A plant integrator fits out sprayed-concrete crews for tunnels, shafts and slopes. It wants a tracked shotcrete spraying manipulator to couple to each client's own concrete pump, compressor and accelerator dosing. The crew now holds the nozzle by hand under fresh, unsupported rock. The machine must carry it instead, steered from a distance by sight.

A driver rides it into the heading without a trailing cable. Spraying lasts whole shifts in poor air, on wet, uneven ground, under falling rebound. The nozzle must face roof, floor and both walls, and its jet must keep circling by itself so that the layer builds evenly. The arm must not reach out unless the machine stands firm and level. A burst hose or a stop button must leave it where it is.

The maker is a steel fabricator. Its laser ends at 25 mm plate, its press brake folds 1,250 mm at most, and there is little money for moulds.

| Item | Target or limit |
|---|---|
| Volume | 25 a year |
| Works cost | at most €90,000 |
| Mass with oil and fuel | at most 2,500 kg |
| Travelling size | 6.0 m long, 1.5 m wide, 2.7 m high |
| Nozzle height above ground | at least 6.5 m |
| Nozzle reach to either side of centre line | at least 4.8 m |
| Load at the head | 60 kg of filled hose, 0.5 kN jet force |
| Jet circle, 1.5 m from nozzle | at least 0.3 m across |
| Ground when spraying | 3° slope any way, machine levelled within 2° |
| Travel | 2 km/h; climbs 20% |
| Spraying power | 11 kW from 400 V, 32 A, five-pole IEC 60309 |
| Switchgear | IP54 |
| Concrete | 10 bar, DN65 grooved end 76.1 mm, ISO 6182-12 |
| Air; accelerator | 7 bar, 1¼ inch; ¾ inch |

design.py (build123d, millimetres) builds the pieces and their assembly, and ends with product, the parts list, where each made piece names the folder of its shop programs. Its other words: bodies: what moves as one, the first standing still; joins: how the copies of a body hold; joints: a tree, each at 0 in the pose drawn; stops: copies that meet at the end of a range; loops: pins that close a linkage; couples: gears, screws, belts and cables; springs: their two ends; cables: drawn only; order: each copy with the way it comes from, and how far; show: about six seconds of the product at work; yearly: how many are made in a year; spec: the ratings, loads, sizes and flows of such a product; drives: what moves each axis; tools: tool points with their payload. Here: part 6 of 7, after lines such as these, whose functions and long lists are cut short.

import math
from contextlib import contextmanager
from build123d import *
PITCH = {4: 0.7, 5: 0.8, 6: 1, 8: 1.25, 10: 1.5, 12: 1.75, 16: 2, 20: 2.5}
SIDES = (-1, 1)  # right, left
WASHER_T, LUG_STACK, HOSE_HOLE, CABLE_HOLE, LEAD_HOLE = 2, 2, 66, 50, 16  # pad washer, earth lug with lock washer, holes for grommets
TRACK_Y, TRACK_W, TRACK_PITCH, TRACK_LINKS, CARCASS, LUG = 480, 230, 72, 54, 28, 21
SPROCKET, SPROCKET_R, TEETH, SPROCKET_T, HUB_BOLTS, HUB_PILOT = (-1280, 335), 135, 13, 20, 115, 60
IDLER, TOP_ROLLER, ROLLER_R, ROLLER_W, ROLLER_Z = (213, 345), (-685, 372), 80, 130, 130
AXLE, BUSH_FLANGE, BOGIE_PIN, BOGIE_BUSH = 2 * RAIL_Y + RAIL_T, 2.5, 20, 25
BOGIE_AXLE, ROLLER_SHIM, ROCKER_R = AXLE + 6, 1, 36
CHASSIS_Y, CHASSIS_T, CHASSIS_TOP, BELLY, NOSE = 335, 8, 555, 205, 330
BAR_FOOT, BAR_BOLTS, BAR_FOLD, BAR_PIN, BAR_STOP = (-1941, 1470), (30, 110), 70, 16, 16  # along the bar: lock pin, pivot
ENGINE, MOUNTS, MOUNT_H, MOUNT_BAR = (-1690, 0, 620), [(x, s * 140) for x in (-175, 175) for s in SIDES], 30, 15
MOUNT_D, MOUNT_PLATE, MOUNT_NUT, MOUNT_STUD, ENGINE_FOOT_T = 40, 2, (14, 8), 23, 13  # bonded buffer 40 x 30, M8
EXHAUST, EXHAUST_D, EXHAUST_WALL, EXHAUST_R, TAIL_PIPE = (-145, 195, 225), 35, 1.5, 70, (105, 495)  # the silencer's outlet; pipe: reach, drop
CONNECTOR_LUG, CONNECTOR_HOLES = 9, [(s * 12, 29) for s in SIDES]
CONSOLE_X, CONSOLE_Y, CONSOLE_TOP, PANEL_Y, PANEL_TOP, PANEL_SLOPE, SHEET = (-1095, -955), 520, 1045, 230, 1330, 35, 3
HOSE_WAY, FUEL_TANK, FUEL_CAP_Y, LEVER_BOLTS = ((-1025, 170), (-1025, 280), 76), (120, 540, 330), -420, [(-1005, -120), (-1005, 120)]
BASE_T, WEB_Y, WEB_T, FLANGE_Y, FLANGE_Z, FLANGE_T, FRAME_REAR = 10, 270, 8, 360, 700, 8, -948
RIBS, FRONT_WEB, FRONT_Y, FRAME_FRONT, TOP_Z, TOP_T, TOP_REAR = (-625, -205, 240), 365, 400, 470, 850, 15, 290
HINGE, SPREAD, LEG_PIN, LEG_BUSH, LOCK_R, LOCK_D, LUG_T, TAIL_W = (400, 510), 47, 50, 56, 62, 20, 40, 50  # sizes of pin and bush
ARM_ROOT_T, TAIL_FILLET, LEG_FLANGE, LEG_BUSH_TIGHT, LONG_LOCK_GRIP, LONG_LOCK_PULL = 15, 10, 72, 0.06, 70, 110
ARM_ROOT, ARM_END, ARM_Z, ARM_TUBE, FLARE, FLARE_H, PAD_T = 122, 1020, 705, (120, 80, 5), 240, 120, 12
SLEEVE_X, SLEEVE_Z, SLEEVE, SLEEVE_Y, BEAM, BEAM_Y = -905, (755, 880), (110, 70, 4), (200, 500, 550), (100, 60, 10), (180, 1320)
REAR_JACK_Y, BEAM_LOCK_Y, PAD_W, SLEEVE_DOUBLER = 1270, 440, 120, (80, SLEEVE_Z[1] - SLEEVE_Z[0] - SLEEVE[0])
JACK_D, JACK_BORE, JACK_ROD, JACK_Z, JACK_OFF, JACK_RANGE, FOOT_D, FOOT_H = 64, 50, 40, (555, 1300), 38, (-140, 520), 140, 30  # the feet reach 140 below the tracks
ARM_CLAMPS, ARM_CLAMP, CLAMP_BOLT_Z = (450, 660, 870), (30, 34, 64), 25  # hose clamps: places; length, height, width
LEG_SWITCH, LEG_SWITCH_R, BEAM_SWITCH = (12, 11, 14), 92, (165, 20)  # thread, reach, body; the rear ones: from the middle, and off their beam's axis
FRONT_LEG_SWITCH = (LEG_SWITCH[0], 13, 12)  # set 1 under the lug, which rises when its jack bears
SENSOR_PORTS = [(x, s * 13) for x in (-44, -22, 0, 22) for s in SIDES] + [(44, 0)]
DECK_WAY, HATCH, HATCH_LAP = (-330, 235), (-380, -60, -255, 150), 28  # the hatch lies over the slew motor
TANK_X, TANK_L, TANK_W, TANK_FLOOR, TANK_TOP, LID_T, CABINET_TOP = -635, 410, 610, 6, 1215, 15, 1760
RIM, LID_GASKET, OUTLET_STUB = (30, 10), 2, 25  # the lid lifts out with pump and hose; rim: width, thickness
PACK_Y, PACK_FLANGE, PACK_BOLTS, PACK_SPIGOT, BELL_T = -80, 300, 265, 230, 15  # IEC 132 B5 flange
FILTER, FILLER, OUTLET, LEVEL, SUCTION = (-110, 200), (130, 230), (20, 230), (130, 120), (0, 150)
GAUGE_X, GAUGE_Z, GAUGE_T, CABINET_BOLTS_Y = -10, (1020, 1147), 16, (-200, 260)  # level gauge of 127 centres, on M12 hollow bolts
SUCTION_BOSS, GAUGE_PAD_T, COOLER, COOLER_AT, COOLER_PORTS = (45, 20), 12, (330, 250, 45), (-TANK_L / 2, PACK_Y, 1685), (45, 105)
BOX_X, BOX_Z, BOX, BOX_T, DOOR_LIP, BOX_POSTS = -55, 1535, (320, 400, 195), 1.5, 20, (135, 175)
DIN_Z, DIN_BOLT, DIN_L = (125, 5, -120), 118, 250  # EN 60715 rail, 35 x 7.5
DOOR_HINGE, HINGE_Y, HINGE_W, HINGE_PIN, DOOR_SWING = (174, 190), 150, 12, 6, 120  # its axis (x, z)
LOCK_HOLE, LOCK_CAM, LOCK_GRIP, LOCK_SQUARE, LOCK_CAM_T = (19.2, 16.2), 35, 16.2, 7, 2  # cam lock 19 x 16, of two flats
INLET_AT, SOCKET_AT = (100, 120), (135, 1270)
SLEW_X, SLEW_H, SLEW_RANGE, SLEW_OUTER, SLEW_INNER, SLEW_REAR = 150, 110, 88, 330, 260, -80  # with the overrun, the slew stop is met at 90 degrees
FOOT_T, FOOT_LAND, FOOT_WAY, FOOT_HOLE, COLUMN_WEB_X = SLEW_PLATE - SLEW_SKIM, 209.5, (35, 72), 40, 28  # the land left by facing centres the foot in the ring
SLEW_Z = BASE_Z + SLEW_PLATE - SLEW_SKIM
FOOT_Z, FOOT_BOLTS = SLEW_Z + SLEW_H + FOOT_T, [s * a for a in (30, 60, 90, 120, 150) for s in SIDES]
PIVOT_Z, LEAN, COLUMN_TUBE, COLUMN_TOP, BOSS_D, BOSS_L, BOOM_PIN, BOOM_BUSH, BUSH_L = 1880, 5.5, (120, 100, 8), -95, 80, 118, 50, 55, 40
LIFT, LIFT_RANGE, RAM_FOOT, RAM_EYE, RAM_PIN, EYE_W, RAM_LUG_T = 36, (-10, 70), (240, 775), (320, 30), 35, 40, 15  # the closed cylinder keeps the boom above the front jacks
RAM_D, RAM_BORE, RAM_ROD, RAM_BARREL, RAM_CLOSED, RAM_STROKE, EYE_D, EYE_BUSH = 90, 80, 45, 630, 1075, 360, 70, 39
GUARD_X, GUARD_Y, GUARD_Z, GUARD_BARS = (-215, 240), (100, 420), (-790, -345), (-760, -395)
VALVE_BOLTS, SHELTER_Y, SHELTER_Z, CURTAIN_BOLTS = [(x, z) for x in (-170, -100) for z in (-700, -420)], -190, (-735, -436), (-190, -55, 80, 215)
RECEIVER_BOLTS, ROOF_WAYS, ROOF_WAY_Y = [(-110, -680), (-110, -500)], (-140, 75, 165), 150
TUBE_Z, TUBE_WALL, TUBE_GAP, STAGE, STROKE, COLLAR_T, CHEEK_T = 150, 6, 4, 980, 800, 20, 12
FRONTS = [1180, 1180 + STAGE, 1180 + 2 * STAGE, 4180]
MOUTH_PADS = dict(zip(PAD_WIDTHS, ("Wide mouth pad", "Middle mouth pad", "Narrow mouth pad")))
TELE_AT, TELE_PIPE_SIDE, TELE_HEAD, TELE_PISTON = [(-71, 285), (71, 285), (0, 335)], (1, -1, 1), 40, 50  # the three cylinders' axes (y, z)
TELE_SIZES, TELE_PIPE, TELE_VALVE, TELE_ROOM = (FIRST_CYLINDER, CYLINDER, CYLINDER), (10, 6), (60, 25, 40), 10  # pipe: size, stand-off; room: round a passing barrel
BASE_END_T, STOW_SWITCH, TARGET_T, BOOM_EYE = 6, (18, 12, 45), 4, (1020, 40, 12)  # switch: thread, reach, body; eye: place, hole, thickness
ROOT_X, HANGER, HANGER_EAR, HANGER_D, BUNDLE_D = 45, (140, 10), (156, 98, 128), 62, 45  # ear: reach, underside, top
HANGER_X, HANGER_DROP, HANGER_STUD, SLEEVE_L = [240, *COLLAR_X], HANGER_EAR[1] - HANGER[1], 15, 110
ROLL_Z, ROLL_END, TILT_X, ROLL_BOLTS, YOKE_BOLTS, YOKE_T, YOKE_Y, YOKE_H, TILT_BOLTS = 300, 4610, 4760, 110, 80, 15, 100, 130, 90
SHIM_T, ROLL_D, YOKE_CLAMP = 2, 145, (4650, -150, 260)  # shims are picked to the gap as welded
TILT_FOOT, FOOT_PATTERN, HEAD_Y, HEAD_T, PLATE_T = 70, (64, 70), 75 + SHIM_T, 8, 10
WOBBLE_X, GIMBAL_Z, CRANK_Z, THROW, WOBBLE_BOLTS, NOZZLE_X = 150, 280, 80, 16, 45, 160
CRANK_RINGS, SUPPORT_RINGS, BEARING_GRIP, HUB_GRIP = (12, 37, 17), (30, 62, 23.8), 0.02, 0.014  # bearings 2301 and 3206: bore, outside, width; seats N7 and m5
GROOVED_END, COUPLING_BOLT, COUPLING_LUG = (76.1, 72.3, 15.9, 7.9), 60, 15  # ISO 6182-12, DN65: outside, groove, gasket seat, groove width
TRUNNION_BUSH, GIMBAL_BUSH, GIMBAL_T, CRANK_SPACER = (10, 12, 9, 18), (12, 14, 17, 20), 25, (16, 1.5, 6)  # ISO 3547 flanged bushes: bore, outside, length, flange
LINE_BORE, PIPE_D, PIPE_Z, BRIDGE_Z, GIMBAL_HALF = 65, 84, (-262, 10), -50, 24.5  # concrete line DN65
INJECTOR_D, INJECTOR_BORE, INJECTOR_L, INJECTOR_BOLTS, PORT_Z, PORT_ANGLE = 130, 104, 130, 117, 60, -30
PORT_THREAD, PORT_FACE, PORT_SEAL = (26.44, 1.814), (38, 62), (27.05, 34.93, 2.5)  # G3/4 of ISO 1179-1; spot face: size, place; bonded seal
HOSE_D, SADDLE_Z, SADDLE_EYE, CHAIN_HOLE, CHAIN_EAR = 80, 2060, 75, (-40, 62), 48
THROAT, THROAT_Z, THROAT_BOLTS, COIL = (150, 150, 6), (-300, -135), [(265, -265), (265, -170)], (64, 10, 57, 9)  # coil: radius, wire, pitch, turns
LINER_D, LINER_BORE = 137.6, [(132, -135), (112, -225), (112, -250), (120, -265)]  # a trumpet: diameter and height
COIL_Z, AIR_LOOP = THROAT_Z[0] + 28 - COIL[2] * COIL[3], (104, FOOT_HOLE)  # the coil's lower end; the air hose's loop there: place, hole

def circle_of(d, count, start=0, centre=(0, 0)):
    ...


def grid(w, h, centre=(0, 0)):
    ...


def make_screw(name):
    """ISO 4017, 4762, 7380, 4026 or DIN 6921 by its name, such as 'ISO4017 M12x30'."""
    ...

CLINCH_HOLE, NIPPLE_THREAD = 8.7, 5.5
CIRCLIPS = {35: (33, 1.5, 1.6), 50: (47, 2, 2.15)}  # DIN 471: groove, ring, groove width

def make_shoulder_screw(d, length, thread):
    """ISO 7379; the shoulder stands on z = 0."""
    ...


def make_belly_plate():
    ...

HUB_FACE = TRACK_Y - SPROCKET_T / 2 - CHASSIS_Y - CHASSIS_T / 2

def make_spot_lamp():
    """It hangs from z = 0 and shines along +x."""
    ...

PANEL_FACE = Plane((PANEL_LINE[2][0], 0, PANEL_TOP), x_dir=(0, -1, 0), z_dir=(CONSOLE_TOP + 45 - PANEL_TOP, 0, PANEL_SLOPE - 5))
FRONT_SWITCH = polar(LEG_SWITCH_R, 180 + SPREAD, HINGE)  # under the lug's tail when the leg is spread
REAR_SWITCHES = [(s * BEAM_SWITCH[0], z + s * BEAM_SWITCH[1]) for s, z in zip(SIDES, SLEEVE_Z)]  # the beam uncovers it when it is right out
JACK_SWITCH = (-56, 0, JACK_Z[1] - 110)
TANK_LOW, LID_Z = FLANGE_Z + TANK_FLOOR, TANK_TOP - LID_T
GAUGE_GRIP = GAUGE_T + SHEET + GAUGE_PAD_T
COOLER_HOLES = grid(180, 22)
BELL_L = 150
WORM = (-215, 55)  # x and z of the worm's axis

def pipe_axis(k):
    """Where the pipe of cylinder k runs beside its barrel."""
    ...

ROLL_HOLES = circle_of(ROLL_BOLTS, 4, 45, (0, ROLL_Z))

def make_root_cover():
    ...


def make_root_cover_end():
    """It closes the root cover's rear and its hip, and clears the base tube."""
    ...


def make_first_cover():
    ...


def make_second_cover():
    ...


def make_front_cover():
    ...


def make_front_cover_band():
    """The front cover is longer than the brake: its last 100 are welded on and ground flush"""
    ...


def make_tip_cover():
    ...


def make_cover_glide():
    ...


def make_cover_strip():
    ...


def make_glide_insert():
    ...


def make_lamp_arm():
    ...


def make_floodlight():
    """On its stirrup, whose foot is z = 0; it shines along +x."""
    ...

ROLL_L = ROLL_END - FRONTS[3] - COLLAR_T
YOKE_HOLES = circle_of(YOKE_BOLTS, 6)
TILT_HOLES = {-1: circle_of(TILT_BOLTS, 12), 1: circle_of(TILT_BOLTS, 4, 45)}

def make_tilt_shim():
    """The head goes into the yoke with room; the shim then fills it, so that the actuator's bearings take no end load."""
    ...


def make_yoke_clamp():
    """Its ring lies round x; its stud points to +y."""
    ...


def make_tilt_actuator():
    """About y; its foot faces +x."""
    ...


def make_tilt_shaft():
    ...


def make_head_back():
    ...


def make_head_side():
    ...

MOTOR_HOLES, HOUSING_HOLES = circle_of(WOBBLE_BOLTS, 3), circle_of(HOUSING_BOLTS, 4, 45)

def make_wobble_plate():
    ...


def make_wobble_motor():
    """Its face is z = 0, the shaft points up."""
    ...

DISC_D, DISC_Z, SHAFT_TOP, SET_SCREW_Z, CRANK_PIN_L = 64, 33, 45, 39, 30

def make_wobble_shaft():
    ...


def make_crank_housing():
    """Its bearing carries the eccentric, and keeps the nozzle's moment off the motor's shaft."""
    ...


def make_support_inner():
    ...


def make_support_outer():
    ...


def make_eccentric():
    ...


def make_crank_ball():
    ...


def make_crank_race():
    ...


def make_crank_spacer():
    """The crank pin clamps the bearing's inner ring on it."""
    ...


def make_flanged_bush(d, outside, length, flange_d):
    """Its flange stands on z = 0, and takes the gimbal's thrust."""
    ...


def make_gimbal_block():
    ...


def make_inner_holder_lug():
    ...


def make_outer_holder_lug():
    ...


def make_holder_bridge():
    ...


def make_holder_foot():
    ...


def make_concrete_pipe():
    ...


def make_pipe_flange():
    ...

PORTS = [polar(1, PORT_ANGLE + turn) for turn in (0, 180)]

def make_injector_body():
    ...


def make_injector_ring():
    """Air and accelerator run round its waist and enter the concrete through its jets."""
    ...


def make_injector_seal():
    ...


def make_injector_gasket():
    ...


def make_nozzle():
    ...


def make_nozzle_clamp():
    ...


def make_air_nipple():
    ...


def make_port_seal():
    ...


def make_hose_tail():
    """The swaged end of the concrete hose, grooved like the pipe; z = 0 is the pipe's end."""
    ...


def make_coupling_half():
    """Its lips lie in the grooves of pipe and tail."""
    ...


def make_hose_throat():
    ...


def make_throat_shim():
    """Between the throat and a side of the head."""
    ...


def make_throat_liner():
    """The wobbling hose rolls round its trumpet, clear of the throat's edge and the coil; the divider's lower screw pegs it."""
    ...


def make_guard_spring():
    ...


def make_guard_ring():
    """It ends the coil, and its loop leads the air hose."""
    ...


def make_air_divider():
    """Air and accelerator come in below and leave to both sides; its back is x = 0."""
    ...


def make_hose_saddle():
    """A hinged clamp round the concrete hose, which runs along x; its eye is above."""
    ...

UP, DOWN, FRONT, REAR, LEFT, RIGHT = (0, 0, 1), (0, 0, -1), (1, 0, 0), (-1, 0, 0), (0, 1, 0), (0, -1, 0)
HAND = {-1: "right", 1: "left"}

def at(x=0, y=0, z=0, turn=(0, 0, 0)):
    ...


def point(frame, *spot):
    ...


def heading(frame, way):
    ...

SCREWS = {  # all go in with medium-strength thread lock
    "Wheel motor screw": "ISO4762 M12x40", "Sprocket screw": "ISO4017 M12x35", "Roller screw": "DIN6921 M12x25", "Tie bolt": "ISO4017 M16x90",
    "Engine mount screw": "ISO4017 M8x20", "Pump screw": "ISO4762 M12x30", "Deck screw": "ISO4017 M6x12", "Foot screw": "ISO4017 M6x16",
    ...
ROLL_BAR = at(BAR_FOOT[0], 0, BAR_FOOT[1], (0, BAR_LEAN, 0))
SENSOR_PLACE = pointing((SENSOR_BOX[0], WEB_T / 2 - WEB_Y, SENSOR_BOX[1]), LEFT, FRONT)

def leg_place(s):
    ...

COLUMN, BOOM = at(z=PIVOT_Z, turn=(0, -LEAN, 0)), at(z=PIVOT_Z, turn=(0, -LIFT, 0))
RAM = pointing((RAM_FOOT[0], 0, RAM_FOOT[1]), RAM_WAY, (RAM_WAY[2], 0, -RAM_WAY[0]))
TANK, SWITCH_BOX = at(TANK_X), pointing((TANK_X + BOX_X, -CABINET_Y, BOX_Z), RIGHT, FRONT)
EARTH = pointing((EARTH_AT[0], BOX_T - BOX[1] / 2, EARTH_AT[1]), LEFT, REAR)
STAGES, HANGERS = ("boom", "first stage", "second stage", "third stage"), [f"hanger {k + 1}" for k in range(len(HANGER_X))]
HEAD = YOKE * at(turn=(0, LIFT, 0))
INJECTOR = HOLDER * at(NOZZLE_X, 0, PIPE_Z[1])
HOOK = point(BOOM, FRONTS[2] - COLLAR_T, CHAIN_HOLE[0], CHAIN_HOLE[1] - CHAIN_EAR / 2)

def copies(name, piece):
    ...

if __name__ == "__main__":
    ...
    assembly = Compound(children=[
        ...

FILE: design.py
        *copies("Yoke clamp", make_yoke_clamp()),  # Yoke clamp
        *copies("Head back", make_head_back()),  # Head back
        *copies("Wobble plate", make_wobble_plate()),  # Wobble plate
        *copies("Head side", make_head_side()),  # Head side
        *copies("Trunnion bush", make_flanged_bush(*TRUNNION_BUSH)),  # Trunnion bush
        *copies("Tilt actuator", make_tilt_actuator()),  # Tilt actuator
        *copies("Tilt actuator shaft", make_tilt_shaft()),  # Tilt actuator shaft
        *copies("Head screw", make_screw(SCREWS["Head screw"])),  # Head screw
        *copies("Wobble motor", make_wobble_motor()),  # Wobble motor
        *copies("Wobble motor shaft", make_wobble_shaft()),  # Wobble motor shaft
        *copies("Crank housing", make_crank_housing()),  # Crank housing
        *copies("Support bearing inner", make_support_inner()),  # Support bearing inner
        *copies("Support bearing outer", make_support_outer()),  # Support bearing outer
        *copies("Injector screw", make_screw(SCREWS["Injector screw"])),  # Injector screw
        *copies("Eccentric", make_eccentric()),  # Eccentric
        *copies("Housing screw", make_screw(SCREWS["Housing screw"])),  # Housing screw
        *copies("Eccentric set screw", make_screw(SCREWS["Eccentric set screw"])),  # Eccentric set screw
        *copies("Crank bearing ball", make_crank_ball()),  # Crank bearing ball
        *copies("Crank bearing race", make_crank_race()),  # Crank bearing race
        *copies("Crank spacer", make_crank_spacer()),  # Crank spacer
        *copies("Crank pin", make_shoulder_screw(CRANK_RINGS[0], CRANK_PIN_L, 10)),  # Crank pin
        *copies("Concrete pipe", make_concrete_pipe()),  # Concrete pipe
        *copies("Holder bridge", make_holder_bridge()),  # Holder bridge
        *copies("Holder foot", make_holder_foot()),  # Holder foot
        *copies("Pipe flange", make_pipe_flange()),  # Pipe flange
        *copies("Inner holder lug", make_inner_holder_lug()),  # Inner holder lug
        *copies("Outer holder lug", make_outer_holder_lug()),  # Outer holder lug
        *copies("Gimbal block", make_gimbal_block()),  # Gimbal block
        *copies("Gimbal bush", make_flanged_bush(*GIMBAL_BUSH)),  # Gimbal bush
        *copies("Gimbal pin", make_shoulder_screw(12, 60, 10)),  # Gimbal pin
        *copies("Hose tail", make_hose_tail()),  # Hose tail
        *copies("Coupling half", make_coupling_half()),  # Coupling half
        *copies("Coupling screw", make_screw(SCREWS["Coupling screw"])),  # Coupling screw
        *copies("Gimbal trunnion", make_shoulder_screw(10, 12, 8)),  # Gimbal trunnion
        *copies("Injector ring", make_injector_ring()),  # Injector ring
        *copies("Injector seal", make_injector_seal()),  # Injector seal
        *copies("Injector body", make_injector_body()),  # Injector body
        *copies("Injector gasket", make_injector_gasket()),  # Injector gasket
        *copies("Port seal", make_port_seal()),  # Port seal
        *copies("Air nipple", make_air_nipple()),  # Air nipple
        *copies("Nozzle", make_nozzle()),  # Nozzle
        *copies("Nozzle clamp", make_nozzle_clamp()),  # Nozzle clamp
        *copies("Clamp screw", make_screw(SCREWS["Clamp screw"])),  # Clamp screw
        *copies("Hose throat", make_hose_throat()),  # Hose throat
        *copies("Guard spring", make_guard_spring()),  # Guard spring
        *copies("Guard ring", make_guard_ring()),  # Guard ring
        *copies("Throat liner", make_throat_liner()),  # Throat liner
        *copies("Liner screw", make_screw(SCREWS["Liner screw"])),  # Liner screw
        *copies("Air divider", make_air_divider()),  # Air divider
        *copies("Throat shim", make_throat_shim()),  # Throat shim
        *copies("Throat screw", make_screw(SCREWS["Throat screw"])),  # Throat screw
        *copies("Tilt flange screw", make_screw(SCREWS["Tilt flange screw"])),  # Tilt flange screw
        *copies("Tilt shim", make_tilt_shim()),  # Tilt shim
        *copies("Idler flange screw", make_screw(SCREWS["Idler flange screw"])),  # Idler flange screw
        *copies("Tip cover", make_tip_cover()),  # Tip cover
        *copies("Root cover", make_root_cover()),  # Root cover
        *copies("Root cover end", make_root_cover_end()),  # Root cover end
        *copies("Lamp arm", make_lamp_arm()),  # Lamp arm
        *copies("Floodlight", make_floodlight()),  # Floodlight
        *copies("Spot lamp", make_spot_lamp()),  # Spot lamp
        *copies("First cover", make_first_cover()),  # First cover
        *copies("Cover glide", make_cover_glide()),  # Cover glide
        *copies("Cover strip", make_cover_strip()),  # Cover strip
        *copies("Glide insert", make_glide_insert()),  # Glide insert
        *copies("Glide screw", make_screw(SCREWS["Glide screw"])),  # Glide screw
        *copies("Second cover", make_second_cover()),  # Second cover
        *copies("Front cover", make_front_cover()),  # Front cover
        *copies("Front cover band", make_front_cover_band()),  # Front cover band
        *copies("Hose saddle", make_hose_saddle()),  # Hose saddle
        *copies("Belly plate", make_belly_plate()),  # Belly plate
    ])


S355, S235, DC01, POM = "structural steel S355", "mild steel S235", "steel DC01", "acetal (POM)"
YELLOW, RED, GREY, BLACK, GOLD = "#f0c010 paint", "#a8141a paint", "#6e7070 paint", "#1c1c1c paint", "#b09658 paint"
MADE = {
    (S355, GREY): ["Chassis side", "Cross tube", "Frame bearer", "Track rail", "Rail spacer", "Rocker tube", "Bogie stop", "Idler guide", "Guide end", "Motor ring",
                   "Rear roller leg", "Front roller leg", "Top roller ear", "Rocker", "Idler slider", "Slider end", "Spring guide", "Fork bridge", "Fork arm",
                   "Engine bearer", "Roll bar post", "Roll bar hinge", "Roll bar", "Roll bar sleeve", "Seat boss", "Seat rail", "Seat foot", "Seat hoop",
                   "Roll bar stop", "Seat pad", "Post bearer"],
    (S235, GREY): ["Chassis floor", "Belly bar", "Belly plate", "Rear guard", "Rear deck", "Footplate riser", "Skirt", "Footplate", "Grab handle", "Battery stop"],
    (S355, YELLOW): ["Base plate", "Slew seat", "Front web", "Side web", "Side rib", "Top flange", "Front rib", "Hinge plate", "Leg stop", "Slew stop",
                     "Right gusset", "Left gusset", "Sleeve wall", "Beam sleeve", "Sleeve stub", "Sleeve doubler", "Sleeve shelf", "Sleeve post",
                     "Arm tube", "Arm root", "Jack pad", "Tall jack pad", "Arm cheek", "Arm flare", "Arm lug", "Rear beam", "Pad brace", "Hose throat"],
    (S235, YELLOW): ["Lamp visor", "Console", "Console floor", "Console lid", "Lever panel", "Panel cheek", "Short handrail", "Long handrail", "Long mid rail",
                     "Short mid rail", "Console panel", "Deck cover", "Deck hatch", "Tank floor", "Suction boss", "Gauge pad", "Tank front wall", "Tank rear wall",
                     "Tank lid", "Tank rim", "Cabinet side", "Cabinet roof", "Valve guard", "Guard roof", "Receiver shelter", "Shelter roof", "Lamp arm"],
    (DC01, YELLOW): ["Root cover", "Root cover end", "First cover", "Second cover", "Front cover", "Front cover band", "Tip cover"],
    (S355, RED): ["Lashing eye", "Tow hook", "Column foot", "Ram lug", "Column", "Column cap", "Column ear", "Column web", "Pivot boss", "Guard bar", "Base tube",
                  "Base collar", "Base doubler", "Root saddle", "Base end", "Boom eye", "Boom cheek", "Eye boss", "Hanger lug"],
    (S235, "#c8141a paint"): ["Door keeper", "Hinge leaf", "Hinge knuckle"],
    (DC01, "#c8141a paint"): ["Switch box", "Switch box top", "Switch box floor", "Switch box door"],
    (S355, BLACK): ["First extension", "Second extension", "Third extension", "First collar", "Second collar", "Rod lug", "Tip gusset", "Stow target", "Tip plate",
                    "Injector body", "Nozzle clamp"],
    (S355, GOLD): ["Yoke base", "Yoke drive arm", "Yoke idler arm", "Head back", "Wobble plate", "Head side", "Concrete pipe", "Holder bridge", "Holder foot",
                   "Pipe flange", "Inner holder lug", "Outer holder lug", "Gimbal block"],
    ("wear steel 450 HB", BLACK): ["Sprocket"],
    ("alloy steel 42CrMo4", "zinc steel"): ["Rocker pin", "Boom pin", "Ram foot pin", "Ram eye pin"],
    ("alloy steel 42CrMo4", BLACK): ["Leg pin"],
    ("steel C45", "zinc steel"): ["Jack foot"],
    ("steel C45", "blackened steel"): ["Eccentric", "Crank housing"],
    (S355, "zinc steel"): ["Spring seat"],
    (S235, "zinc steel"): ["Battery strap"],
    ("stainless steel 304", "stainless steel"): ["Injector ring", "Crank spacer", "Roller shim", "Tilt shim", "Throat shim", "Tail pipe"],
    ("stainless steel 304", YELLOW): ["Guard spring", "Guard ring"],
    ("spring steel", BLACK): ["Recoil spring"],
    ("phosphor bronze", "bronze"): ["Rocker bush", "Leg bush"],
    (POM, "white plastic"): [*MOUTH_PADS.values(), "Tail pad", "Cover glide", "Cover strip", "Throat liner"],
    ("PC-ABS", "#f0c010 plastic"): ["Hood"],
    ("PC", "clear"): ["Curtain"],
    ("TPU", "#f5b410 rubber"): ["Nozzle"],
    ("rubber", "black rubber"): ["Tread"],
    ("rubber NBR", "black rubber"): ["Tank gasket"],
}


def tapped(d, mouths, way, depth, male=False, pitch=None):
    return [{"male": male, "d": d, "pitch": pitch or PITCH[d], "from": list(m), "to": list(Vector(m) + Vector(way) * depth)} for m in mouths]


def bought(name, material, finish, grams, *threads):
    return {"bought": name, "material": material, "finish": finish, "grams": grams, **({"threads": sum(threads, [])} if threads else {})}


def roller_threads(length):
    return [t for s in SIDES for t in tapped(12, [(0, 0, s * length / 2)], (0, 0, -s), 25)]


ROLLER, BOGIE_ROLLER = (f"track roller {2 * ROLLER_R} x {ROLLER_W} on sealed ball bearings, shaft {length}" for length in (AXLE - 2 * ROLLER_SHIM, BOGIE_AXLE))
CAM_LOCK, HANGER_UNIT = "cam lock 19 x 16, quarter turn", f"swivel hose hanger {HANGER_D}, stem M10"
BUFFER = f"bonded rubber buffer {MOUNT_D} x {MOUNT_H}, M8 stud and nut"
WHEEL_MOTOR = "hydraulic orbital wheel motor 400 cm3, 190 bar, with hub and spring brake 1000 N m"
SLEW_DRIVE = "worm slewing drive 12 inch, 78:1, four-point ball bearing, with hydraulic orbital motor 100 cm3"
LIFT_RAM = f"hydraulic cylinder {RAM_BORE}/{RAM_ROD} x {RAM_STROKE}, eyes for {RAM_PIN} mm pins, 190 bar, with counterbalance valve"

FIRST_RAM, TELE_RAM = (f"hydraulic cylinder {piston}/{ram} x {STROKE}, head flange, piped to its holding valve, 190 bar" for _, piston, ram, _ in TELE_SIZES[:2])
JACK = f"hydraulic cylinder {JACK_BORE}/{JACK_ROD} x {JACK_RANGE[1] - JACK_RANGE[0]}, stabiliser jack with pilot check valve, 190 bar"
ROLL_UNIT, TILT_UNIT = (f"hydraulic helical rotary actuator {size} at 190 bar, with bearings and holding valve" for size in ("360 deg, 980 N m", "180 deg, 840 N m"))
PUMP_MOTOR, BOOM_PUMP = "IEC induction motor 132M B5, 11 kW, 1450 rpm, 400 V 22 A", "variable hydraulic piston pump 28 cm3, 190 bar, power-limited, SAE B, with strainer"
WOBBLE_MOTOR = "hydraulic orbital motor 32 cm3, 40 N m, keyed shaft 16"
CRANK_BEARING, SUPPORT_BEARING = "sealed self-aligning ball bearing 2301-2RS, 12 x 37 x 17", "sealed double-row angular ball bearing 3206-2RS, 30 x 62 x 23.8"
INLET, MAIN_SWITCH = "IEC 60309 angled inlet, coupler with cord grip, 400 V 32 A, 5 poles", "rotary main switch 32 A, 3 poles, 22 mm mounting"
PANEL_THREAD, LID_THREAD = tapped(22, [(0, 0, -1)], DOWN, 14, True, 1.5), tapped(20, [(0, 0, 0)], DOWN, LID_T, True)
EYE_THREAD, ROD_THREAD = tapped(6, [(EYE_D / 2, 0, 0)], REAR, 8), tapped(12, [(STAGE - COLLAR_T, 0, 0)], REAR, 25)
BOUGHT = {
    "Rubber track": bought(f"rubber track {TRACK_W} x {TRACK_PITCH} x {TRACK_LINKS} with steel cords", "rubber", "#262626 rubber", 58000),
    "Track roller wheel": bought(ROLLER, "cast iron", BLACK, 5800), "Track roller shaft": bought(ROLLER, "steel", "steel", 1100, roller_threads(AXLE - 2 * ROLLER_SHIM)),
    "Bogie roller wheel": bought(BOGIE_ROLLER, "cast iron", BLACK, 5800), "Bogie roller shaft": bought(BOGIE_ROLLER, "steel", "steel", 1150, roller_threads(BOGIE_AXLE)),
    "Wheel motor": bought(WHEEL_MOTOR, "cast iron", BLACK, 21000),
    "Wheel motor hub": bought(WHEEL_MOTOR, "steel", BLACK, 5500, tapped(12, [(u, v, HUB_FACE) for u, v in circle_of(HUB_BOLTS, 6)], DOWN, 18)),
    "Engine mount": bought(BUFFER, "rubber NR", "black rubber", 37), "Engine mount base": bought(BUFFER, "steel", "zinc steel", 28, tapped(8, [(0, 0, 0)], DOWN, MOUNT_STUD, True)),
    "Engine mount cap": bought(BUFFER, "steel", "zinc steel", 26, tapped(8, [(0, 0, MOUNT_H)], DOWN, MOUNT_NUT[1])),
    "Diesel engine": bought("diesel engine, 3 cylinders, 15 kW, with starter, alternator, energise-to-run fuel solenoid, shielded silencer and air cleaner", "cast iron", "#3a4a5a paint", 88000, tapped(12, [(s * 73, 250, 0) for s in SIDES], RIGHT, 25)),
    "Travel pump": bought("tandem variable hydraulic pump 2 x 9 cm3 with charge and auxiliary pump, SAE B", "cast iron", BLACK, 14000),
    "Radiator": bought("radiator with oil cooler, 380 x 400", "aluminium", BLACK, 7500),
    "Battery": bought("starter battery 12 V 55 Ah, case L2", "PP", "black plastic", 14500),
    "Seat": bought("pan seat, vinyl on foam and steel, with lap belt", "steel", "#161616 plastic", 7500),
    "Fuel tank": bought("fuel tank 20 L", "HDPE", "black plastic", 2600),
    "Lever valve": bought("hydraulic lever valve, 6 sections, 40 L/min", "cast iron", "#2a2a2a paint", 11000, tapped(8, [(0, y, 0) for x, y in LEVER_BOLTS], UP, 16)),
    **{name: bought(f"work lamp {volts} V 35 W", "PA6", "black plastic", 450, tapped(8, [(0, 0, 0)], DOWN, 18)) for name, volts in (("Spot lamp", 24), ("Roll bar lamp", 12))},
    "Floodlight": bought("floodlight 24 V 70 W on stirrup", "aluminium", "#a8acb0 paint", 2300, tapped(8, [(0, 0, 0)], UP, 18)),
    "Roll bar nut": {"bought": "ISO4032 M16"}, "Earth nut": {"bought": "ISO4032 M6"}, "Panel nut": {"bought": "ISO4032 M5"}, "Glide insert": {"bought": "INSERT M6x6"},
    "Pad washer": bought("large washer ISO7093 M8, 24 x 2", "mild steel", "zinc steel", 6),
    "Long lock pin": bought(f"ball lock pin {LOCK_D} x {LONG_LOCK_GRIP}, round handle, hardened stainless, 400 kN double shear", "stainless steel", "stainless steel", 345),
    "Lock pin": bought(f"ball lock pin {LOCK_D} x 40, round handle, hardened stainless, 400 kN double shear", "stainless steel", "stainless steel", 270),
    "Slewing drive housing": bought(SLEW_DRIVE, "cast iron", BLACK, 38000, tapped(16, [(u, v, 0) for u, v in circle_of(SLEW_OUTER, 12, 15)], UP, 27)),
    "Slewing drive ring": bought(SLEW_DRIVE, "steel", "steel", 22000, tapped(16, [(u, v, SLEW_H) for u, v in circle_of(SLEW_INNER, 12)], DOWN, 30)),
    "Slewing drive motor": bought(SLEW_DRIVE, "cast iron", "#2a4a8a paint", 7500),
    "Jack barrel": bought(JACK, "steel", RED, 8850), "Jack check valve": bought(JACK, "steel", "zinc steel", 1500, tapped(10, [JACK_SWITCH], UP, 12, pitch=1)),
    "Jack rod": bought(JACK, "steel", "chrome", 7600, tapped(20, [(0, 0, FOOT_H)], DOWN, FOOT_H - 5, True)),
    "Lift cylinder barrel": bought(LIFT_RAM, "steel", RED, 13300, EYE_THREAD), "Lift cylinder rod": bought(LIFT_RAM, "steel", "chrome", 14400, EYE_THREAD),
    "Ram eye bush": bought(f"wrapped bronze bush {RAM_PIN} x {EYE_BUSH} x {EYE_W}, with grease pockets", "phosphor bronze", "bronze", 78),
    "Telescope cylinder barrel": bought(TELE_RAM, "steel", BLACK, 7000), "Telescope cylinder rod": bought(TELE_RAM, "steel", "chrome", 4200, ROD_THREAD),
    "First cylinder barrel": bought(FIRST_RAM, "steel", BLACK, 8700), "First cylinder rod": bought(FIRST_RAM, "steel", "chrome", 6100, ROD_THREAD),
    "Hanger stem": bought(HANGER_UNIT, "steel", "zinc steel", 55, tapped(10, [(0, 0, HANGER_DROP)], UP, HANGER_STUD, True)), "Hanger ring": bought(HANGER_UNIT, "steel", "zinc steel", 250),
    "Stow switch": bought("diffuse photoelectric switch 24 V, M18 x 1, set to 300 mm, IP67", "brass", "chrome", 70, tapped(18, [(0, 0, 0)], DOWN, STOW_SWITCH[1], True, 1)),
    "Yoke clamp": bought("lined pipe clamp 36 with stud M8", "steel", "zinc steel", 90, tapped(8, [(0, -YOKE_CLAMP[1] - YOKE_Y - PLATE_T, 0)], LEFT, PLATE_T - 1, True)),
    "Pivot bush": bought(f"wrapped composite bush {BOOM_PIN} x {BOOM_BUSH} x {BUSH_L}", "steel", "bronze", 125),
    **{name: bought("flanged composite bush %g x %g x %g, flange %g, ISO 3547" % size, "steel", "bronze", grams) for name, size, grams in (("Trunnion bush", TRUNNION_BUSH, 3.4), ("Gimbal bush", GIMBAL_BUSH, 6.4))},
    **{f"Circlip {d}": bought(f"shaft circlip DIN 471 {d} x {t}, groove {groove} x {width}", "spring steel", "blackened steel", round(d * t / 11)) for d, (groove, t, width) in CIRCLIPS.items()},
    "Boom valve": bought("proportional hydraulic valve, 6 sections, 24 V 0.8 A coils, hand levers", "cast iron", "#2a2a2a paint", 19000, tapped(8, [(x, 0, z) for x, z in VALVE_BOLTS], LEFT, 16)),
    "Radio receiver": bought("radio remote receiver with valve driver board, 24 V 6 A, two-channel stop", "PA6", "red plastic", 1300, tapped(6, [(0, y, z) for y, z in RECEIVER_BOLTS], FRONT, 12)),
    "Level gauge": bought("oil level gauge with thermometer, 127 centres", "aluminium", "#8a8c88 paint", 200),
    "Gauge bolt": bought("hollow bolt M12 with two seals, for a level gauge", "steel", "zinc steel", 32, tapped(12, [(0, 0, -GAUGE_T)], DOWN, GAUGE_GRIP - GAUGE_T, True)),
    "Oil cooler": bought("air-oil cooler for the cowl of an IEC 132 frame, 1.6 kW at 40 K", "aluminium", "aluminium", 3200, tapped(8, [(0, y, z) for y, z in COOLER_HOLES], FRONT, 16)),
    "Bell housing": bought("bell housing IEC 132 B5 to SAE B", "aluminium", "aluminium", 3400, tapped(12, [(s * 73, 0, -BELL_L) for s in SIDES], UP, 20)),
    "Boom pump": bought(BOOM_PUMP, "cast iron", BLACK, 15300), "Boom pump shaft": bought(BOOM_PUMP, "steel", "steel", 700),
    "Shaft coupling": bought("jaw coupling, keyed bores 25 and 38", "aluminium", "aluminium", 1300),
    "Pump motor": bought(PUMP_MOTOR, "aluminium", "#8a8c88 paint", 46000), "Pump motor rotor": bought(PUMP_MOTOR, "steel", "steel", 22000),
    "Return filter": bought("return filter 25 um, 60 L/min, two inlets", "aluminium", "aluminium", 1100),
    "Filler breather": bought("tank filler with breather", "steel", BLACK, 500, LID_THREAD),
    "Pressure outlet": bought("pressure bulkhead fitting with relief valve, 190 bar", "steel", "zinc steel", 480, tapped(20, [(0, 0, 0)], DOWN, LID_T + OUTLET_STUB, True)),
    "Suction outlet": bought("hose fitting with shut-off cock, M20", "steel", "zinc steel", 300, LID_THREAD),
    "Level switch": bought("oil level and temperature switch 24 V", "brass", "brass", 200, LID_THREAD),
    "Remote socket": bought("heavy-duty socket, 16 poles, for the remote's backup cable", "aluminium", "#9a9c9c paint", 350, tapped(6, [(0, s * 40, 0) for s in SIDES], UP, 14)),
    "Mains inlet": bought(INLET, "PA6", "#e4e8ec plastic", 330, tapped(5, [(0, s * 32, 0) for s in SIDES], UP, 12)),
    "Mains coupler ring": bought(INLET, "PA6", "red plastic", 90), "Mains coupler": bought(INLET, "PA6", "#e4e8ec plastic", 230),
    "DIN rail": bought(f"DIN rail EN 60715 35 x 7.5 x {DIN_L}", "steel", "zinc steel", 85),
    "Motor breaker": bought("motor circuit breaker 400 V, 20 to 25 A", "PA6", "grey plastic", 350),
    "Contactor": bought("contactor 400 V 25 A, coil 24 V with suppressor", "PA6", "grey plastic", 530),
    "Phase monitor": bought("phase sequence monitor 400 V", "PA6", "grey plastic", 130),
    "Safety relay": bought("safety relay 24 V, two channels, three 8 A contacts", "PA6", "yellow plastic", 200),
    "Fuse holder": bought("fuse holder with fuses, 3 x 10 A", "PA6", "white plastic", 180),
    "Power supply": bought("power supply 400 V to 24 V 20 A", "aluminium", "aluminium", 1200),
    "Terminal row": bought("terminal blocks 6 mm2 with earth terminals, 14 ways", "PA6", "grey plastic", 260),
    "Stop button": bought("emergency stop button 22 mm, 40 mm head, twist release, 3 NC", "PA6", "red plastic", 56, PANEL_THREAD),
    "Stop legend": bought("yellow legend disc 70 for a stop button", "PA6", "yellow plastic", 4),
    "Main switch": bought(MAIN_SWITCH, "PA6", "#e4e8ec plastic", 160, PANEL_THREAD), "Main switch handle": bought(MAIN_SWITCH, "PA6", "black plastic", 25),
    "Ignition switch": bought("ignition key switch 12 V 30 A, 22 mm, with glow, start and light positions", "zinc", "chrome", 90, PANEL_THREAD),
    "Charge lamp": bought("pilot lamp 22 mm, 12 V, red", "PC", "red plastic", 20, PANEL_THREAD),
    "Pilot lamp": bought("pilot lamp 22 mm, 24 V, white", "PC", "white plastic", 20, PANEL_THREAD),
    **{f"{word} button": bought(f"push button 22 mm, {colour}, 1 {contact}", "PA6", f"{colour} plastic", 30, PANEL_THREAD) for word, colour, contact in (("Start", "green", "NO"), ("Reset", "white", "NO"), ("Off", "red", "NC"))},
    "Cable gland": bought("gland M22 x 1.5 for a 10 mm cable", "PA6", "black plastic", 15, PANEL_THREAD),
    "Fixing ring": bought("fixing ring M22 x 1.5", "PA6", "grey plastic", 3, tapped(22, [(0, 0, 0)], UP, 6, pitch=1.5)),
    "Hose sleeve": bought("rubber hose sleeve 63 x 50 x 110", "rubber", "black rubber", 140),
    "Roll actuator": bought(ROLL_UNIT, "steel", BLACK, 18500, tapped(12, [(0, y, z - ROLL_Z) for y, z in ROLL_HOLES], FRONT, 24)),
    "Roll actuator shaft": bought(ROLL_UNIT, "steel", BLACK, 9500, tapped(10, [(ROLL_L, y, z) for y, z in YOKE_HOLES], REAR, 18)),
    "Tilt actuator": bought(TILT_UNIT, "steel", BLACK, 12000, tapped(10, [(TILT_FOOT, y, z) for y, z in grid(*FOOT_PATTERN)], REAR, 18)),
    "Tilt actuator shaft": bought(TILT_UNIT, "steel", BLACK, 5000, *(tapped(8, [(x, s * YOKE_Y, z) for x, z in TILT_HOLES[s]], (0, -s, 0), 14) for s in SIDES)),
    "Wobble motor": bought(WOBBLE_MOTOR, "cast iron", BLACK, 2000, tapped(6, [(x, y, 0) for x, y in MOTOR_HOLES], DOWN, 12)),
    "Wobble motor shaft": bought(WOBBLE_MOTOR, "steel", "steel", 250),
    "Crank bearing ball": bought(CRANK_BEARING, "steel", "steel", 40), "Crank bearing race": bought(CRANK_BEARING, "steel", "steel", 60),
    "Support bearing inner": bought(SUPPORT_BEARING, "steel", "steel", 140), "Support bearing outer": bought(SUPPORT_BEARING, "steel", "steel", 160),
    "Crank pin": bought("shoulder screw 12 x 30, M10, ISO 7379, 12.9", "steel", "blackened steel", 51, tapped(10, [(0, 0, 0)], DOWN, 16, True)),
    "Gimbal pin": bought("shoulder screw 12 x 60, M10, ISO 7379, 12.9", "steel", "blackened steel", 78, tapped(10, [(0, 0, 0)], DOWN, 16, True)),
    "Gimbal trunnion": bought("shoulder screw 10 x 12, M8, ISO 7379, 12.9", "steel", "blackened steel", 21, tapped(8, [(0, 0, 0)], DOWN, 12.8, True)),
    "Hose tail": bought("grooved hose tail DN65, 76.1", "steel", "zinc steel", 1100),
    "Coupling half": bought("half shell of a two-bolt grooved coupling DN65, 76.1, with gasket", "steel", "zinc steel", 680, tapped(10, [(-COUPLING_BOLT, 1, 0)], LEFT, COUPLING_LUG - 1)),
    "Hose grommet": bought(f"rubber edge bush for a {HOSE_HOLE} hole", "rubber EPDM", "black rubber", 12),
    "Lead grommet": bought(f"rubber edge bush for a {LEAD_HOLE} hole", "rubber EPDM", "black rubber", 2),
    "Foot grommet": bought(f"rubber edge bush for a {FOOT_HOLE} hole", "rubber EPDM", "black rubber", 7),
    "Cable entry": bought(f"multi-cable grommet for a {CABLE_HOLE} hole, IP65", "rubber EPDM", "black rubber", 20),
    "Door seal": bought("self-adhesive foam gasket 10 x 5, closed cells", "foam", "black rubber", 12),
    "Door stud": bought("weld stud M6 x 10, ISO 13918 PT", "mild steel S235", "copper", 2, tapped(6, [(0, 0, 2)], UP, 8, True)),
    "Earth lug": bought("ring lug 6 mm2 with toothed lock washer, M6", "copper", "zinc steel", 4),
    "Battery pad": bought("self-adhesive rubber strip 40 x 5", "rubber EPDM", "black rubber", 45),
    "Battery terminal": bought("battery pole clamp for 25 mm2", "brass", "brass", 80),
    "Fused battery terminal": bought("battery pole clamp with fuses, 200 A and 15 A, and cap", "brass", "red plastic", 170),
    "Pipe connector": bought(f"exhaust sleeve connector {EXHAUST_D}", "stainless steel", "stainless steel", 190, tapped(8, [(-1, y, z) for y, z in CONNECTOR_HOLES], FRONT, CONNECTOR_LUG + 1)),
    "Hose saddle": bought("hinged hose support clamp 80 with eye", "steel", "zinc steel", 1100),
    "Injector gasket": bought("flat gasket 66 x 76 x 2 NBR", "rubber NBR", "black rubber", 3),
    "Injector seal": bought("O-ring 98 x 3 NBR", "rubber NBR", "black rubber", 3),
    "Air nipple": bought("hose nipple G3/4 for 3/4 inch hose", "brass", "brass", 190, tapped(PORT_THREAD[0], [(0, 0, 0)], DOWN, 12, True, PORT_THREAD[1])),
    "Port seal": bought("bonded seal G3/4, 27.05 x 34.93 x 2.5, NBR in a steel ring", "steel", "zinc steel", 6),
    "Air divider": bought("Y hose fitting 1 1/4 to 2 x 3/4 inch with accelerator inlet", "brass", "brass", 700),
    "Roller screw": bought("flange bolt DIN 6921 M12x25, 10.9", "steel", "zinc steel", 46, tapped(12, [(0, 0, 0)], DOWN, 25, True)), "Tension nut": {"bought": "ISO4032 M20"},
    "Grease nipple": bought("grease nipple DIN 71412 A, M6", "steel", "zinc steel", 3, tapped(6, [(0, 0, 0)], DOWN, NIPPLE_THREAD, True)),
    "Roll bar pin": bought(f"ball lock pin {BAR_PIN} x 80, round handle, hardened stainless, 250 kN double shear", "stainless steel", "stainless steel", 270),
    "Hood trim": bought("rubber edge channel for 3 mm sheet, 14 high, cut to length", "rubber EPDM", "black rubber", 230),
    "Jack switch": bought("hydraulic pressure switch 24 V, closes at 10 bar, M10 x 1", "steel", "zinc steel", 90, tapped(10, [(0, 0, 0)], DOWN, 9, True, 1)),
    **{name: bought(f"inductive proximity switch 24 V, M12 x 1, 4 mm, {output}, short, IP67", "brass", "chrome", 20, tapped(12, [(0, 0, 0)], DOWN, size[1], True, 1))
       for name, size, output in (("Front leg switch", FRONT_LEG_SWITCH, "normally open"), ("Leg switch", LEG_SWITCH, "normally closed"))},
    "Sensor box": bought("sensor distribution box 24 V, 9 sockets M12, IP67", "PA6", "black plastic", 200),
    "Arm clamp": bought("twin hose clamp DIN 3015 with cover plate", "PP", "zinc steel", 60),
    "Clinch nut": {"bought": "CLINCH M6"},
    "Door lock": bought(CAM_LOCK, "zinc", "chrome", 20, tapped(19, [(0, 0, -1)], DOWN, LOCK_GRIP - 2, True, 1)),
    "Door lock plug": bought(CAM_LOCK, "zinc", "chrome", 14, tapped(5, [(0, 0, 0.2 - LOCK_GRIP - LOCK_CAM_T)], UP, 12.8)), "Door lock cam": bought(f"ramped cam {LOCK_CAM} with a square hole", "steel", "zinc steel", 7),
    "Door lock nut": bought("fixing nut M19 x 1", "steel", "zinc steel", 3, tapped(19, [(0, 0, 0)], DOWN, 3, pitch=1)),
    "Hinge pin": {"bought": f"ISO2338 {HINGE_PIN}x{2 * HINGE_W}"}, "Box nut": {"bought": "ISO4032 M6"},
    "Converter": bought("DC converter 12 V to 24 V 5 A, with decoupling diodes", "aluminium", "aluminium", 450),
    "Control fuses": bought("fuse holder 24 V with fuses, 15 A, 6 A and 2 A", "PA6", "white plastic", 180),
    "Lamp relay": bought("relay 24 V, 16 A contact, with suppressor", "PA6", "grey plastic", 70),
    "Interlock relay": bought("configurable safety relay 24 V, 12 inputs, 2 contacts 6 A", "PA6", "yellow plastic", 300),
    "Tilt switch": bought("two-axis tilt switch 24 V, opens at 2 degrees", "PA6", "black plastic", 120),
}


# ---------------------------------------------------------------- cables and hoses

def where(body, frame=at()):
    """Names points of a body in one of its frames; a way holds the line straight there."""
    return lambda x, y, z, way=None: (body, Vector(point(frame, x, y, z)), way and Vector(heading(frame, way)).normalized())


def hung(d, finish, *spots):
    """A line that hangs in a smooth curve through the spots."""
    runs = [(b[1] - a[1]).normalized() for a, b in zip(spots, spots[1:])]
    ways = [way or (before + after).normalized() for (_, _, way), before, after in zip(spots, runs[:1] + runs, runs + runs[-1:])]
    return {"d": d, "finish": finish, "through": [[body, [round(v, 1) for v in spot], [round(v, 4) for v in way]] for (body, spot, _), way in zip(spots, ways)]}


def laid(d, finish, *corners):
    """A line that is laid straight from corner to corner, with bends of four diameters where there is room."""
    runs = [b[1] - a[1] for a, b in zip(corners, corners[1:])]
    rooms = [run.length * (0.48 if 0 < k < len(runs) - 1 else 0.95) for k, run in enumerate(runs)]
    spots = [(*corners[0][:2], runs[0].normalized())]
    for k, (body, corner, _) in enumerate(corners[1:-1]):
        before, after = runs[k].normalized(), runs[k + 1].normalized()
        lead = min(4 * d * math.tan(math.radians(before.get_angle(after)) / 2), *rooms[k:k + 2])
        spots += [(body, corner - before * lead, before), (body, corner + after * lead, after)] if lead > 0.2 else [(body, corner, after)]
    return hung(d, finish, *spots, (*corners[-1][:2], runs[-1].normalized()))


WRAP, HOSE, LEAD = "#f0b010 rubber", "black rubber", "black plastic"
frame, tank, box, column, ram = where("frame"), where("frame", TANK), where("frame", SWITCH_BOX), where("column", COLUMN), where("lift barrel", RAM)
door, hub = where("door", SWITCH_BOX), where("frame", SENSOR_PLACE)
desk, bar, saddle = where("frame", PANEL_FACE.location), where("roll bar", ROLL_BAR), where("saddle", at(*HOOK[:2], SADDLE_Z))
earth, stage = where("frame", SWITCH_BOX * EARTH), [where(body, BOOM) for body in STAGES]
boom, tip, yoke, head, injector = stage[0], stage[3], where("yoke", BOOM), where("head", HEAD), where("holder", INJECTOR)
WAY_X, VALVE_X, DIVIDER_X = HOSE_WAY[0][0], LEVER_BOLTS[0][0], WOBBLE_X + NOZZLE_X + THROAT[0] / 2 + 16


def site_lines():
    """Mains cable, concrete hose, air hose and chain, as they lie on the site."""
    line_x, (right, left) = WOBBLE_X + NOZZLE_X, [(u * 110, v * 110, PORT_Z) for u, v in PORTS]
    return [
        hung(20, WRAP, box(BOX[0] / 2 + 85, INLET_AT[1] - 235, INLET_AT[0], RIGHT), frame(-385, -480, 1099), frame(-310, -650, 667), frame(-285, -840, 364), frame(-362, -1090, 110),
             frame(-550, -1432, 10, (-0.7, -0.7, 0)), frame(-816, -1536, 10), frame(-1293, -1563, 10), frame(-1814, -1496, 10), frame(-2584, -1456, 10), frame(-3179, -1545, 10)),
        hung(HOSE_D, HOSE, injector(0, 0, PIPE_Z[0] - PIPE_Z[1] - 70, DOWN), head(line_x, 14, LINER_BORE[1][1], DOWN), head(line_x, 0, -800, DOWN), head(line_x - 65, -25, -1400),
             saddle(1165, 0, 825), saddle(670, 0, 210), saddle(0, 0, 0, REAR), saddle(-372, 0, -100), frame(1790, -150, 1642), frame(1708, -450, 1143), frame(1826, -1000, 609),
             frame(2023, -1650, 170), frame(2120, -2150, HOSE_D / 2, (0.2, -1, 0))),
        hung(30, HOSE, head(DIVIDER_X, 0, -300, DOWN), head(DIVIDER_X + 20, 0, -500), head(line_x + AIR_LOOP[0], 0, COIL_Z, DOWN), head(DIVIDER_X + 10, -60, -1270), frame(4162, -150, 2880), frame(4175, -400, 2022),
             frame(4095, -750, 1308), frame(3919, -1150, 787), frame(3619, -1650, 362), frame(3100, -1780, 15, (-1, -0.2, 0))),
        hung(24, HOSE, head(DIVIDER_X, -40, -155, RIGHT), head(560, -200, -85), head(670, -230, 150, UP), head(580, -160, 345), injector(*right, (-right[0], -right[1], 0))),
        hung(24, HOSE, head(DIVIDER_X, 40, -155, LEFT), head(250, 230, -110), head(20, 230, 110, UP), head(60, 150, 300), injector(*left, (-left[0], -left[1], 0))),
        hung(12, "zinc steel", where("second stage")(*HOOK, DOWN), saddle(0, 0, SADDLE_EYE, DOWN)),
    ]


def through_slew(dx, dy, low):
    """Up the slewing ring's middle and through the column's foot, from a slack loop on the chassis' floor that takes the twist"""
    foot, (x, y) = where("column"), (SLEW_X + FOOT_WAY[0] + dx, FOOT_WAY[1] + dy)
    return [frame(-230, dy * 4, low + 130), frame(-40, dy * 4, low, FRONT), frame(SLEW_X + dx * 3, dy * 3, low + 150, UP), foot(x, y, FOOT_Z - FOOT_T - 10, UP), foot(x, y, FOOT_Z + 60, UP)]


def over_deck(dx, dy, z):
    """Down the tank's left side, and in through the deck's grommet."""
    x, y = DECK_WAY[0] + dx, DECK_WAY[1] + dy
    return [tank(-195, 60, z), tank(-195, 320 + dy, z), tank(-195, 345 + dy, z - 450), frame(-400, 345 + dy, z - 450), frame(x, y, z - 450), frame(x, y, 720)]


def joined(first, second):
    """One line out of two stretches; the second begins past the first's end."""
    return {**first, "through": first["through"] + second["through"]}


def boom_lines():
    """From the power pack to the valve on the column, and from there to each drive of the arm."""
    top, y, valve = GUARD_Z[1], ROOF_WAY_Y, -60
    (warm, cooled), port_y, port_z = (COOLER_AT[0] + x for x in COOLER_PORTS), COOLER_AT[1] + COOLER[1] / 2 + 20, COOLER_AT[2]
    rings, mouth, hangers = [where(name, BOOM * at(x, *HANGER)) for name, x in zip(HANGERS, HANGER_X)], SLEEVE_L / 2 + 15, []
    for k, ring in enumerate(rings):
        hangers += [stage[k - 1](HANGER_X[k] - STAGE / 3, HANGER[0] + 30, HANGER[1] - 80, FRONT)] if k else []
        hangers += [ring(s * mouth, 0, 0, FRONT) for s in SIDES]
    blocks = [(FRONTS[k] + TELE_VALVE[0], pipe_axis(k)[0] + 7 * TELE_PIPE_SIDE[k], TELE_AT[k][1]) for k in range(3)]
    passes = [[(75, 205), (15, 240)], [(68, 205)], [(70, 230)]]  # from each hanger to its cylinder, between tube and barrels
    clamp_x, clamp_y, clamp_z = YOKE_CLAMP
    return [
        hung(38, WRAP, tank(*OUTLET, TANK_TOP + 60, UP), tank(OUTLET[0], 385, 1430, LEFT), tank(OUTLET[0] + 10, 540, 1275, DOWN), tank(60, 470, 1020), tank(230, 370, 885), frame(-330, 170, 878),
             frame(-190, 30, 890), column(-135, 20, -830), column(-110, 0, -530), column(-110, -120, -220), column(-135, 20, -75), column(ROOF_WAYS[0], y, -230, DOWN), column(ROOF_WAYS[0], y, -395, DOWN)),
        hung(20, HOSE, tank(55, PACK_Y, 960, FRONT), tank(150, 20, 960, LEFT), tank(110, 170, 1000), tank(*OUTLET, 1110, UP), tank(*OUTLET, LID_Z - OUTLET_STUB, UP)),  # in the tank
        hung(24, HOSE, tank(cooled, port_y, port_z, LEFT), tank(cooled, 230, 1580), tank(cooled, 365, 1350, DOWN), tank(FILTER[0], FILTER[1] + 62, TANK_TOP + 40, RIGHT)),
        hung(34, WRAP, tank(warm, port_y, port_z, LEFT), tank(warm, 230, 1570), tank(warm, 345, 1330), tank(warm + 10, 400, 1120, DOWN), tank(-20, 400, 900), tank(240, 430, 860), frame(-230, 420, 880), frame(-90, 330, 885),
             frame(-190, 150, 900), frame(-330, 60, 960), frame(-250, -60, 935), column(-150, 30, -945), column(-135, y, -800, UP), column(-135, y, -730, UP)),  # a loop on the deck pays out as the column slews
        hung(BUNDLE_D, WRAP, column(valve, y, -560, FRONT), column(ROOF_WAYS[1], y, -415, UP), column(ROOF_WAYS[1], y, top + 60, UP), column(20, y, -130), boom(40, y, 20), *hangers),
        hung(34, WRAP, column(valve, y, -690, FRONT), column(ROOF_WAYS[2], y, -470, UP), column(ROOF_WAYS[2], y, top + 30, UP), column(250, 80, -175), column(315, 40, -330, DOWN), column(285, 110, -620),
             column(270, 215, -840), ram(-18, 85, 160, RIGHT)),
        hung(20, HOSE, frame(SLEW_X + WORM[0] - 80, 138, SLEW_Z + WORM[1], REAR), frame(-255, 110, 590, DOWN), *through_slew(-5, 0, 330), column(10, 110, -930), column(-110, 175, -860),
             column(-170, y + 20, -780, UP), column(-170, y + 20, -730, UP)),
        *[hung(12, HOSE, rings[k + 1](mouth, -8, 14, FRONT), stage[k](x + 65, 100, 100, UP), *[stage[k](x + 65, *spot) for spot in passes[k]], stage[k](x, y, z, REAR)) for k, (x, y, z) in enumerate(blocks)],
        hung(16, HOSE, rings[-1](mouth, -10, 0, FRONT), tip(4380, 20, 35), tip(4465, -25, 120, UP), tip(4390, -20, 195, REAR)),
        hung(36, WRAP, rings[-1](mouth, 0, 0, FRONT), tip(4380, 150, -30), tip(4500, 190, 45), tip(4495, 205, 305), tip(4515, 15, 435, RIGHT), tip(4500, -120, 375), tip(4545, -160, 280),
             yoke(clamp_x - 15, clamp_y, clamp_z, FRONT), yoke(clamp_x + 25, clamp_y, clamp_z, FRONT)),  # its belly pays out as the roll winds it round the actuator
        hung(18, HOSE, yoke(clamp_x + 25, clamp_y, clamp_z + 9, FRONT), yoke(4800, -175, 255), head(45, -175, 105), head(27, -85, 180, LEFT), head(27, -20, 160), head(27, 0, 110, DOWN)),
        hung(18, HOSE, yoke(clamp_x + 25, clamp_y, clamp_z - 9, FRONT), yoke(4775, -195, 220), head(120, -185, -55), head(WOBBLE_X + 15, -140, -85), head(WOBBLE_X, -31, -110, LEFT)),
    ]


def arm_run(s, rise):
    """From the subframe's front rib round the leg's hinge, and along the arm through its clamps; rise: above their middle."""
    arm, clip, rib = where(f"{HAND[s]} front leg", leg_place(s)), -s * (ARM_TUBE[1] / 2 + 20), s * (WEB_Y + WEB_T / 2 + 40)
    return [frame(RIBS[2] + 5, rib, 640 + rise, FRONT), frame(340, s * 385, 650 + rise), frame(395, s * 435, 690 + rise), arm(70, clip * 1.9, ARM_Z + rise),
            arm(ARM_CLAMPS[0] - 30, clip, ARM_Z + rise, FRONT), arm(ARM_CLAMPS[-1] + 20, clip, ARM_Z + rise, FRONT)]

def jack_lines(s):
    """Twin hoses from the lever valve to the front and the rear jack of one side, and the leads of that side's four switches."""
    front, rear = where(f"{HAND[s]} front leg", leg_place(s) * at(ARM_END + PAD_T + JACK_OFF)), where(f"{HAND[s]} rear leg", at(SLEEVE_X + BEAM[1] / 2 + PAD_T + JACK_OFF, s * REAR_JACK_Y))
    y, rib, top, port = 190 + 12 * s, s * (WEB_Y + WEB_T / 2 + 40), JACK_Z[1] - 10, -JACK_D / 2 - 24
    switch, plug = JACK_SWITCH[0], JACK_SWITCH[2] - 40
    sockets = [[hub(u, v, 32), hub(u, v, 75)] for u, v in SENSOR_PORTS[s > 0:8:2]]
    (leg_x, leg_y), (beam_y, beam_z) = FRONT_SWITCH, REAR_SWITCHES[s > 0]
    outward = lambda x, z: [frame(x, s * 200, z), frame(x, rib, z)]
    to_console = lambda y: [frame(-420, -150, 630), frame(-600, y - 200, 490), frame(WAY_X - 20, y, 490), frame(WAY_X - 20, y, 700)]
    return [
        joined(laid(20, HOSE, frame(VALVE_X, 66 + 12 * s, PANEL_TOP), frame(VALVE_X, 66 + 12 * s, 1130), frame(WAY_X + 18, y, 900), frame(WAY_X + 18, y, 440), frame(-800, s * 60 + 20, 440),
                    frame(-560, s * 120, 645), frame(-380, rib, 645), frame(RIBS[2] - 10, rib, 645)),
               hung(20, HOSE, *arm_run(s, 5), front(-115, -s * 45, 810), front(-150, -s * 15, 1000), front(port - 130, 0, 1190, UP), front(port - 90, 0, top - 15), front(port - 18, 0, top - 25, (1, 0, -0.5)))),
        hung(20, HOSE, frame(VALVE_X, s * 14 - 10, PANEL_TOP, DOWN), frame(-960, s * 60, 1160), frame(-905, s * 260, 1020), frame(-910, s * 520, 1000), frame(-930, s * 800, 1215),
             rear(-92, -s * 140, 1405), rear(port, 0, top + 50, DOWN), rear(port, 0, top, DOWN)),
        joined(laid(5, LEAD, *sockets[0], *outward(-372, 630), frame(RIBS[2] - 10, rib, 630)),
               hung(5, LEAD, *arm_run(s, -10), front(-95, -s * 50, 800), front(-90, -s * 15, 1000), front(switch, 0, plug - 40, UP), front(switch, 0, plug, UP))),
        laid(5, LEAD, *sockets[1], *outward(-390, 624), frame(-260, s * 375, 600), frame(-220, s * 375, 535), frame(leg_x - 60, s * leg_y, 515), frame(leg_x, s * leg_y, 515), frame(leg_x, s * leg_y, CHASSIS_TOP - FRONT_LEG_SWITCH[2])),
        laid(5, LEAD, *sockets[2], *to_console(150 + 4 * s), frame(-1010, 150, 990), frame(FRAME_REAR - 10, beam_y, 990), frame(FRAME_REAR - 10, beam_y, beam_z + LEG_SWITCH[0] / 2)),
        joined(laid(5, LEAD, *sockets[3], *to_console(166 + 4 * s), frame(-1000, 166, 1000), frame(-925, s * 120, 1000)),
               hung(5, LEAD, frame(-890, s * 260, 1010, (0, s, 0)), frame(-895, s * 520, 990), frame(-915, s * 800, 1200), rear(-85, -s * 230, 1200), rear(switch, -s * 50, plug - 70), rear(switch, 0, plug, UP))),
    ]
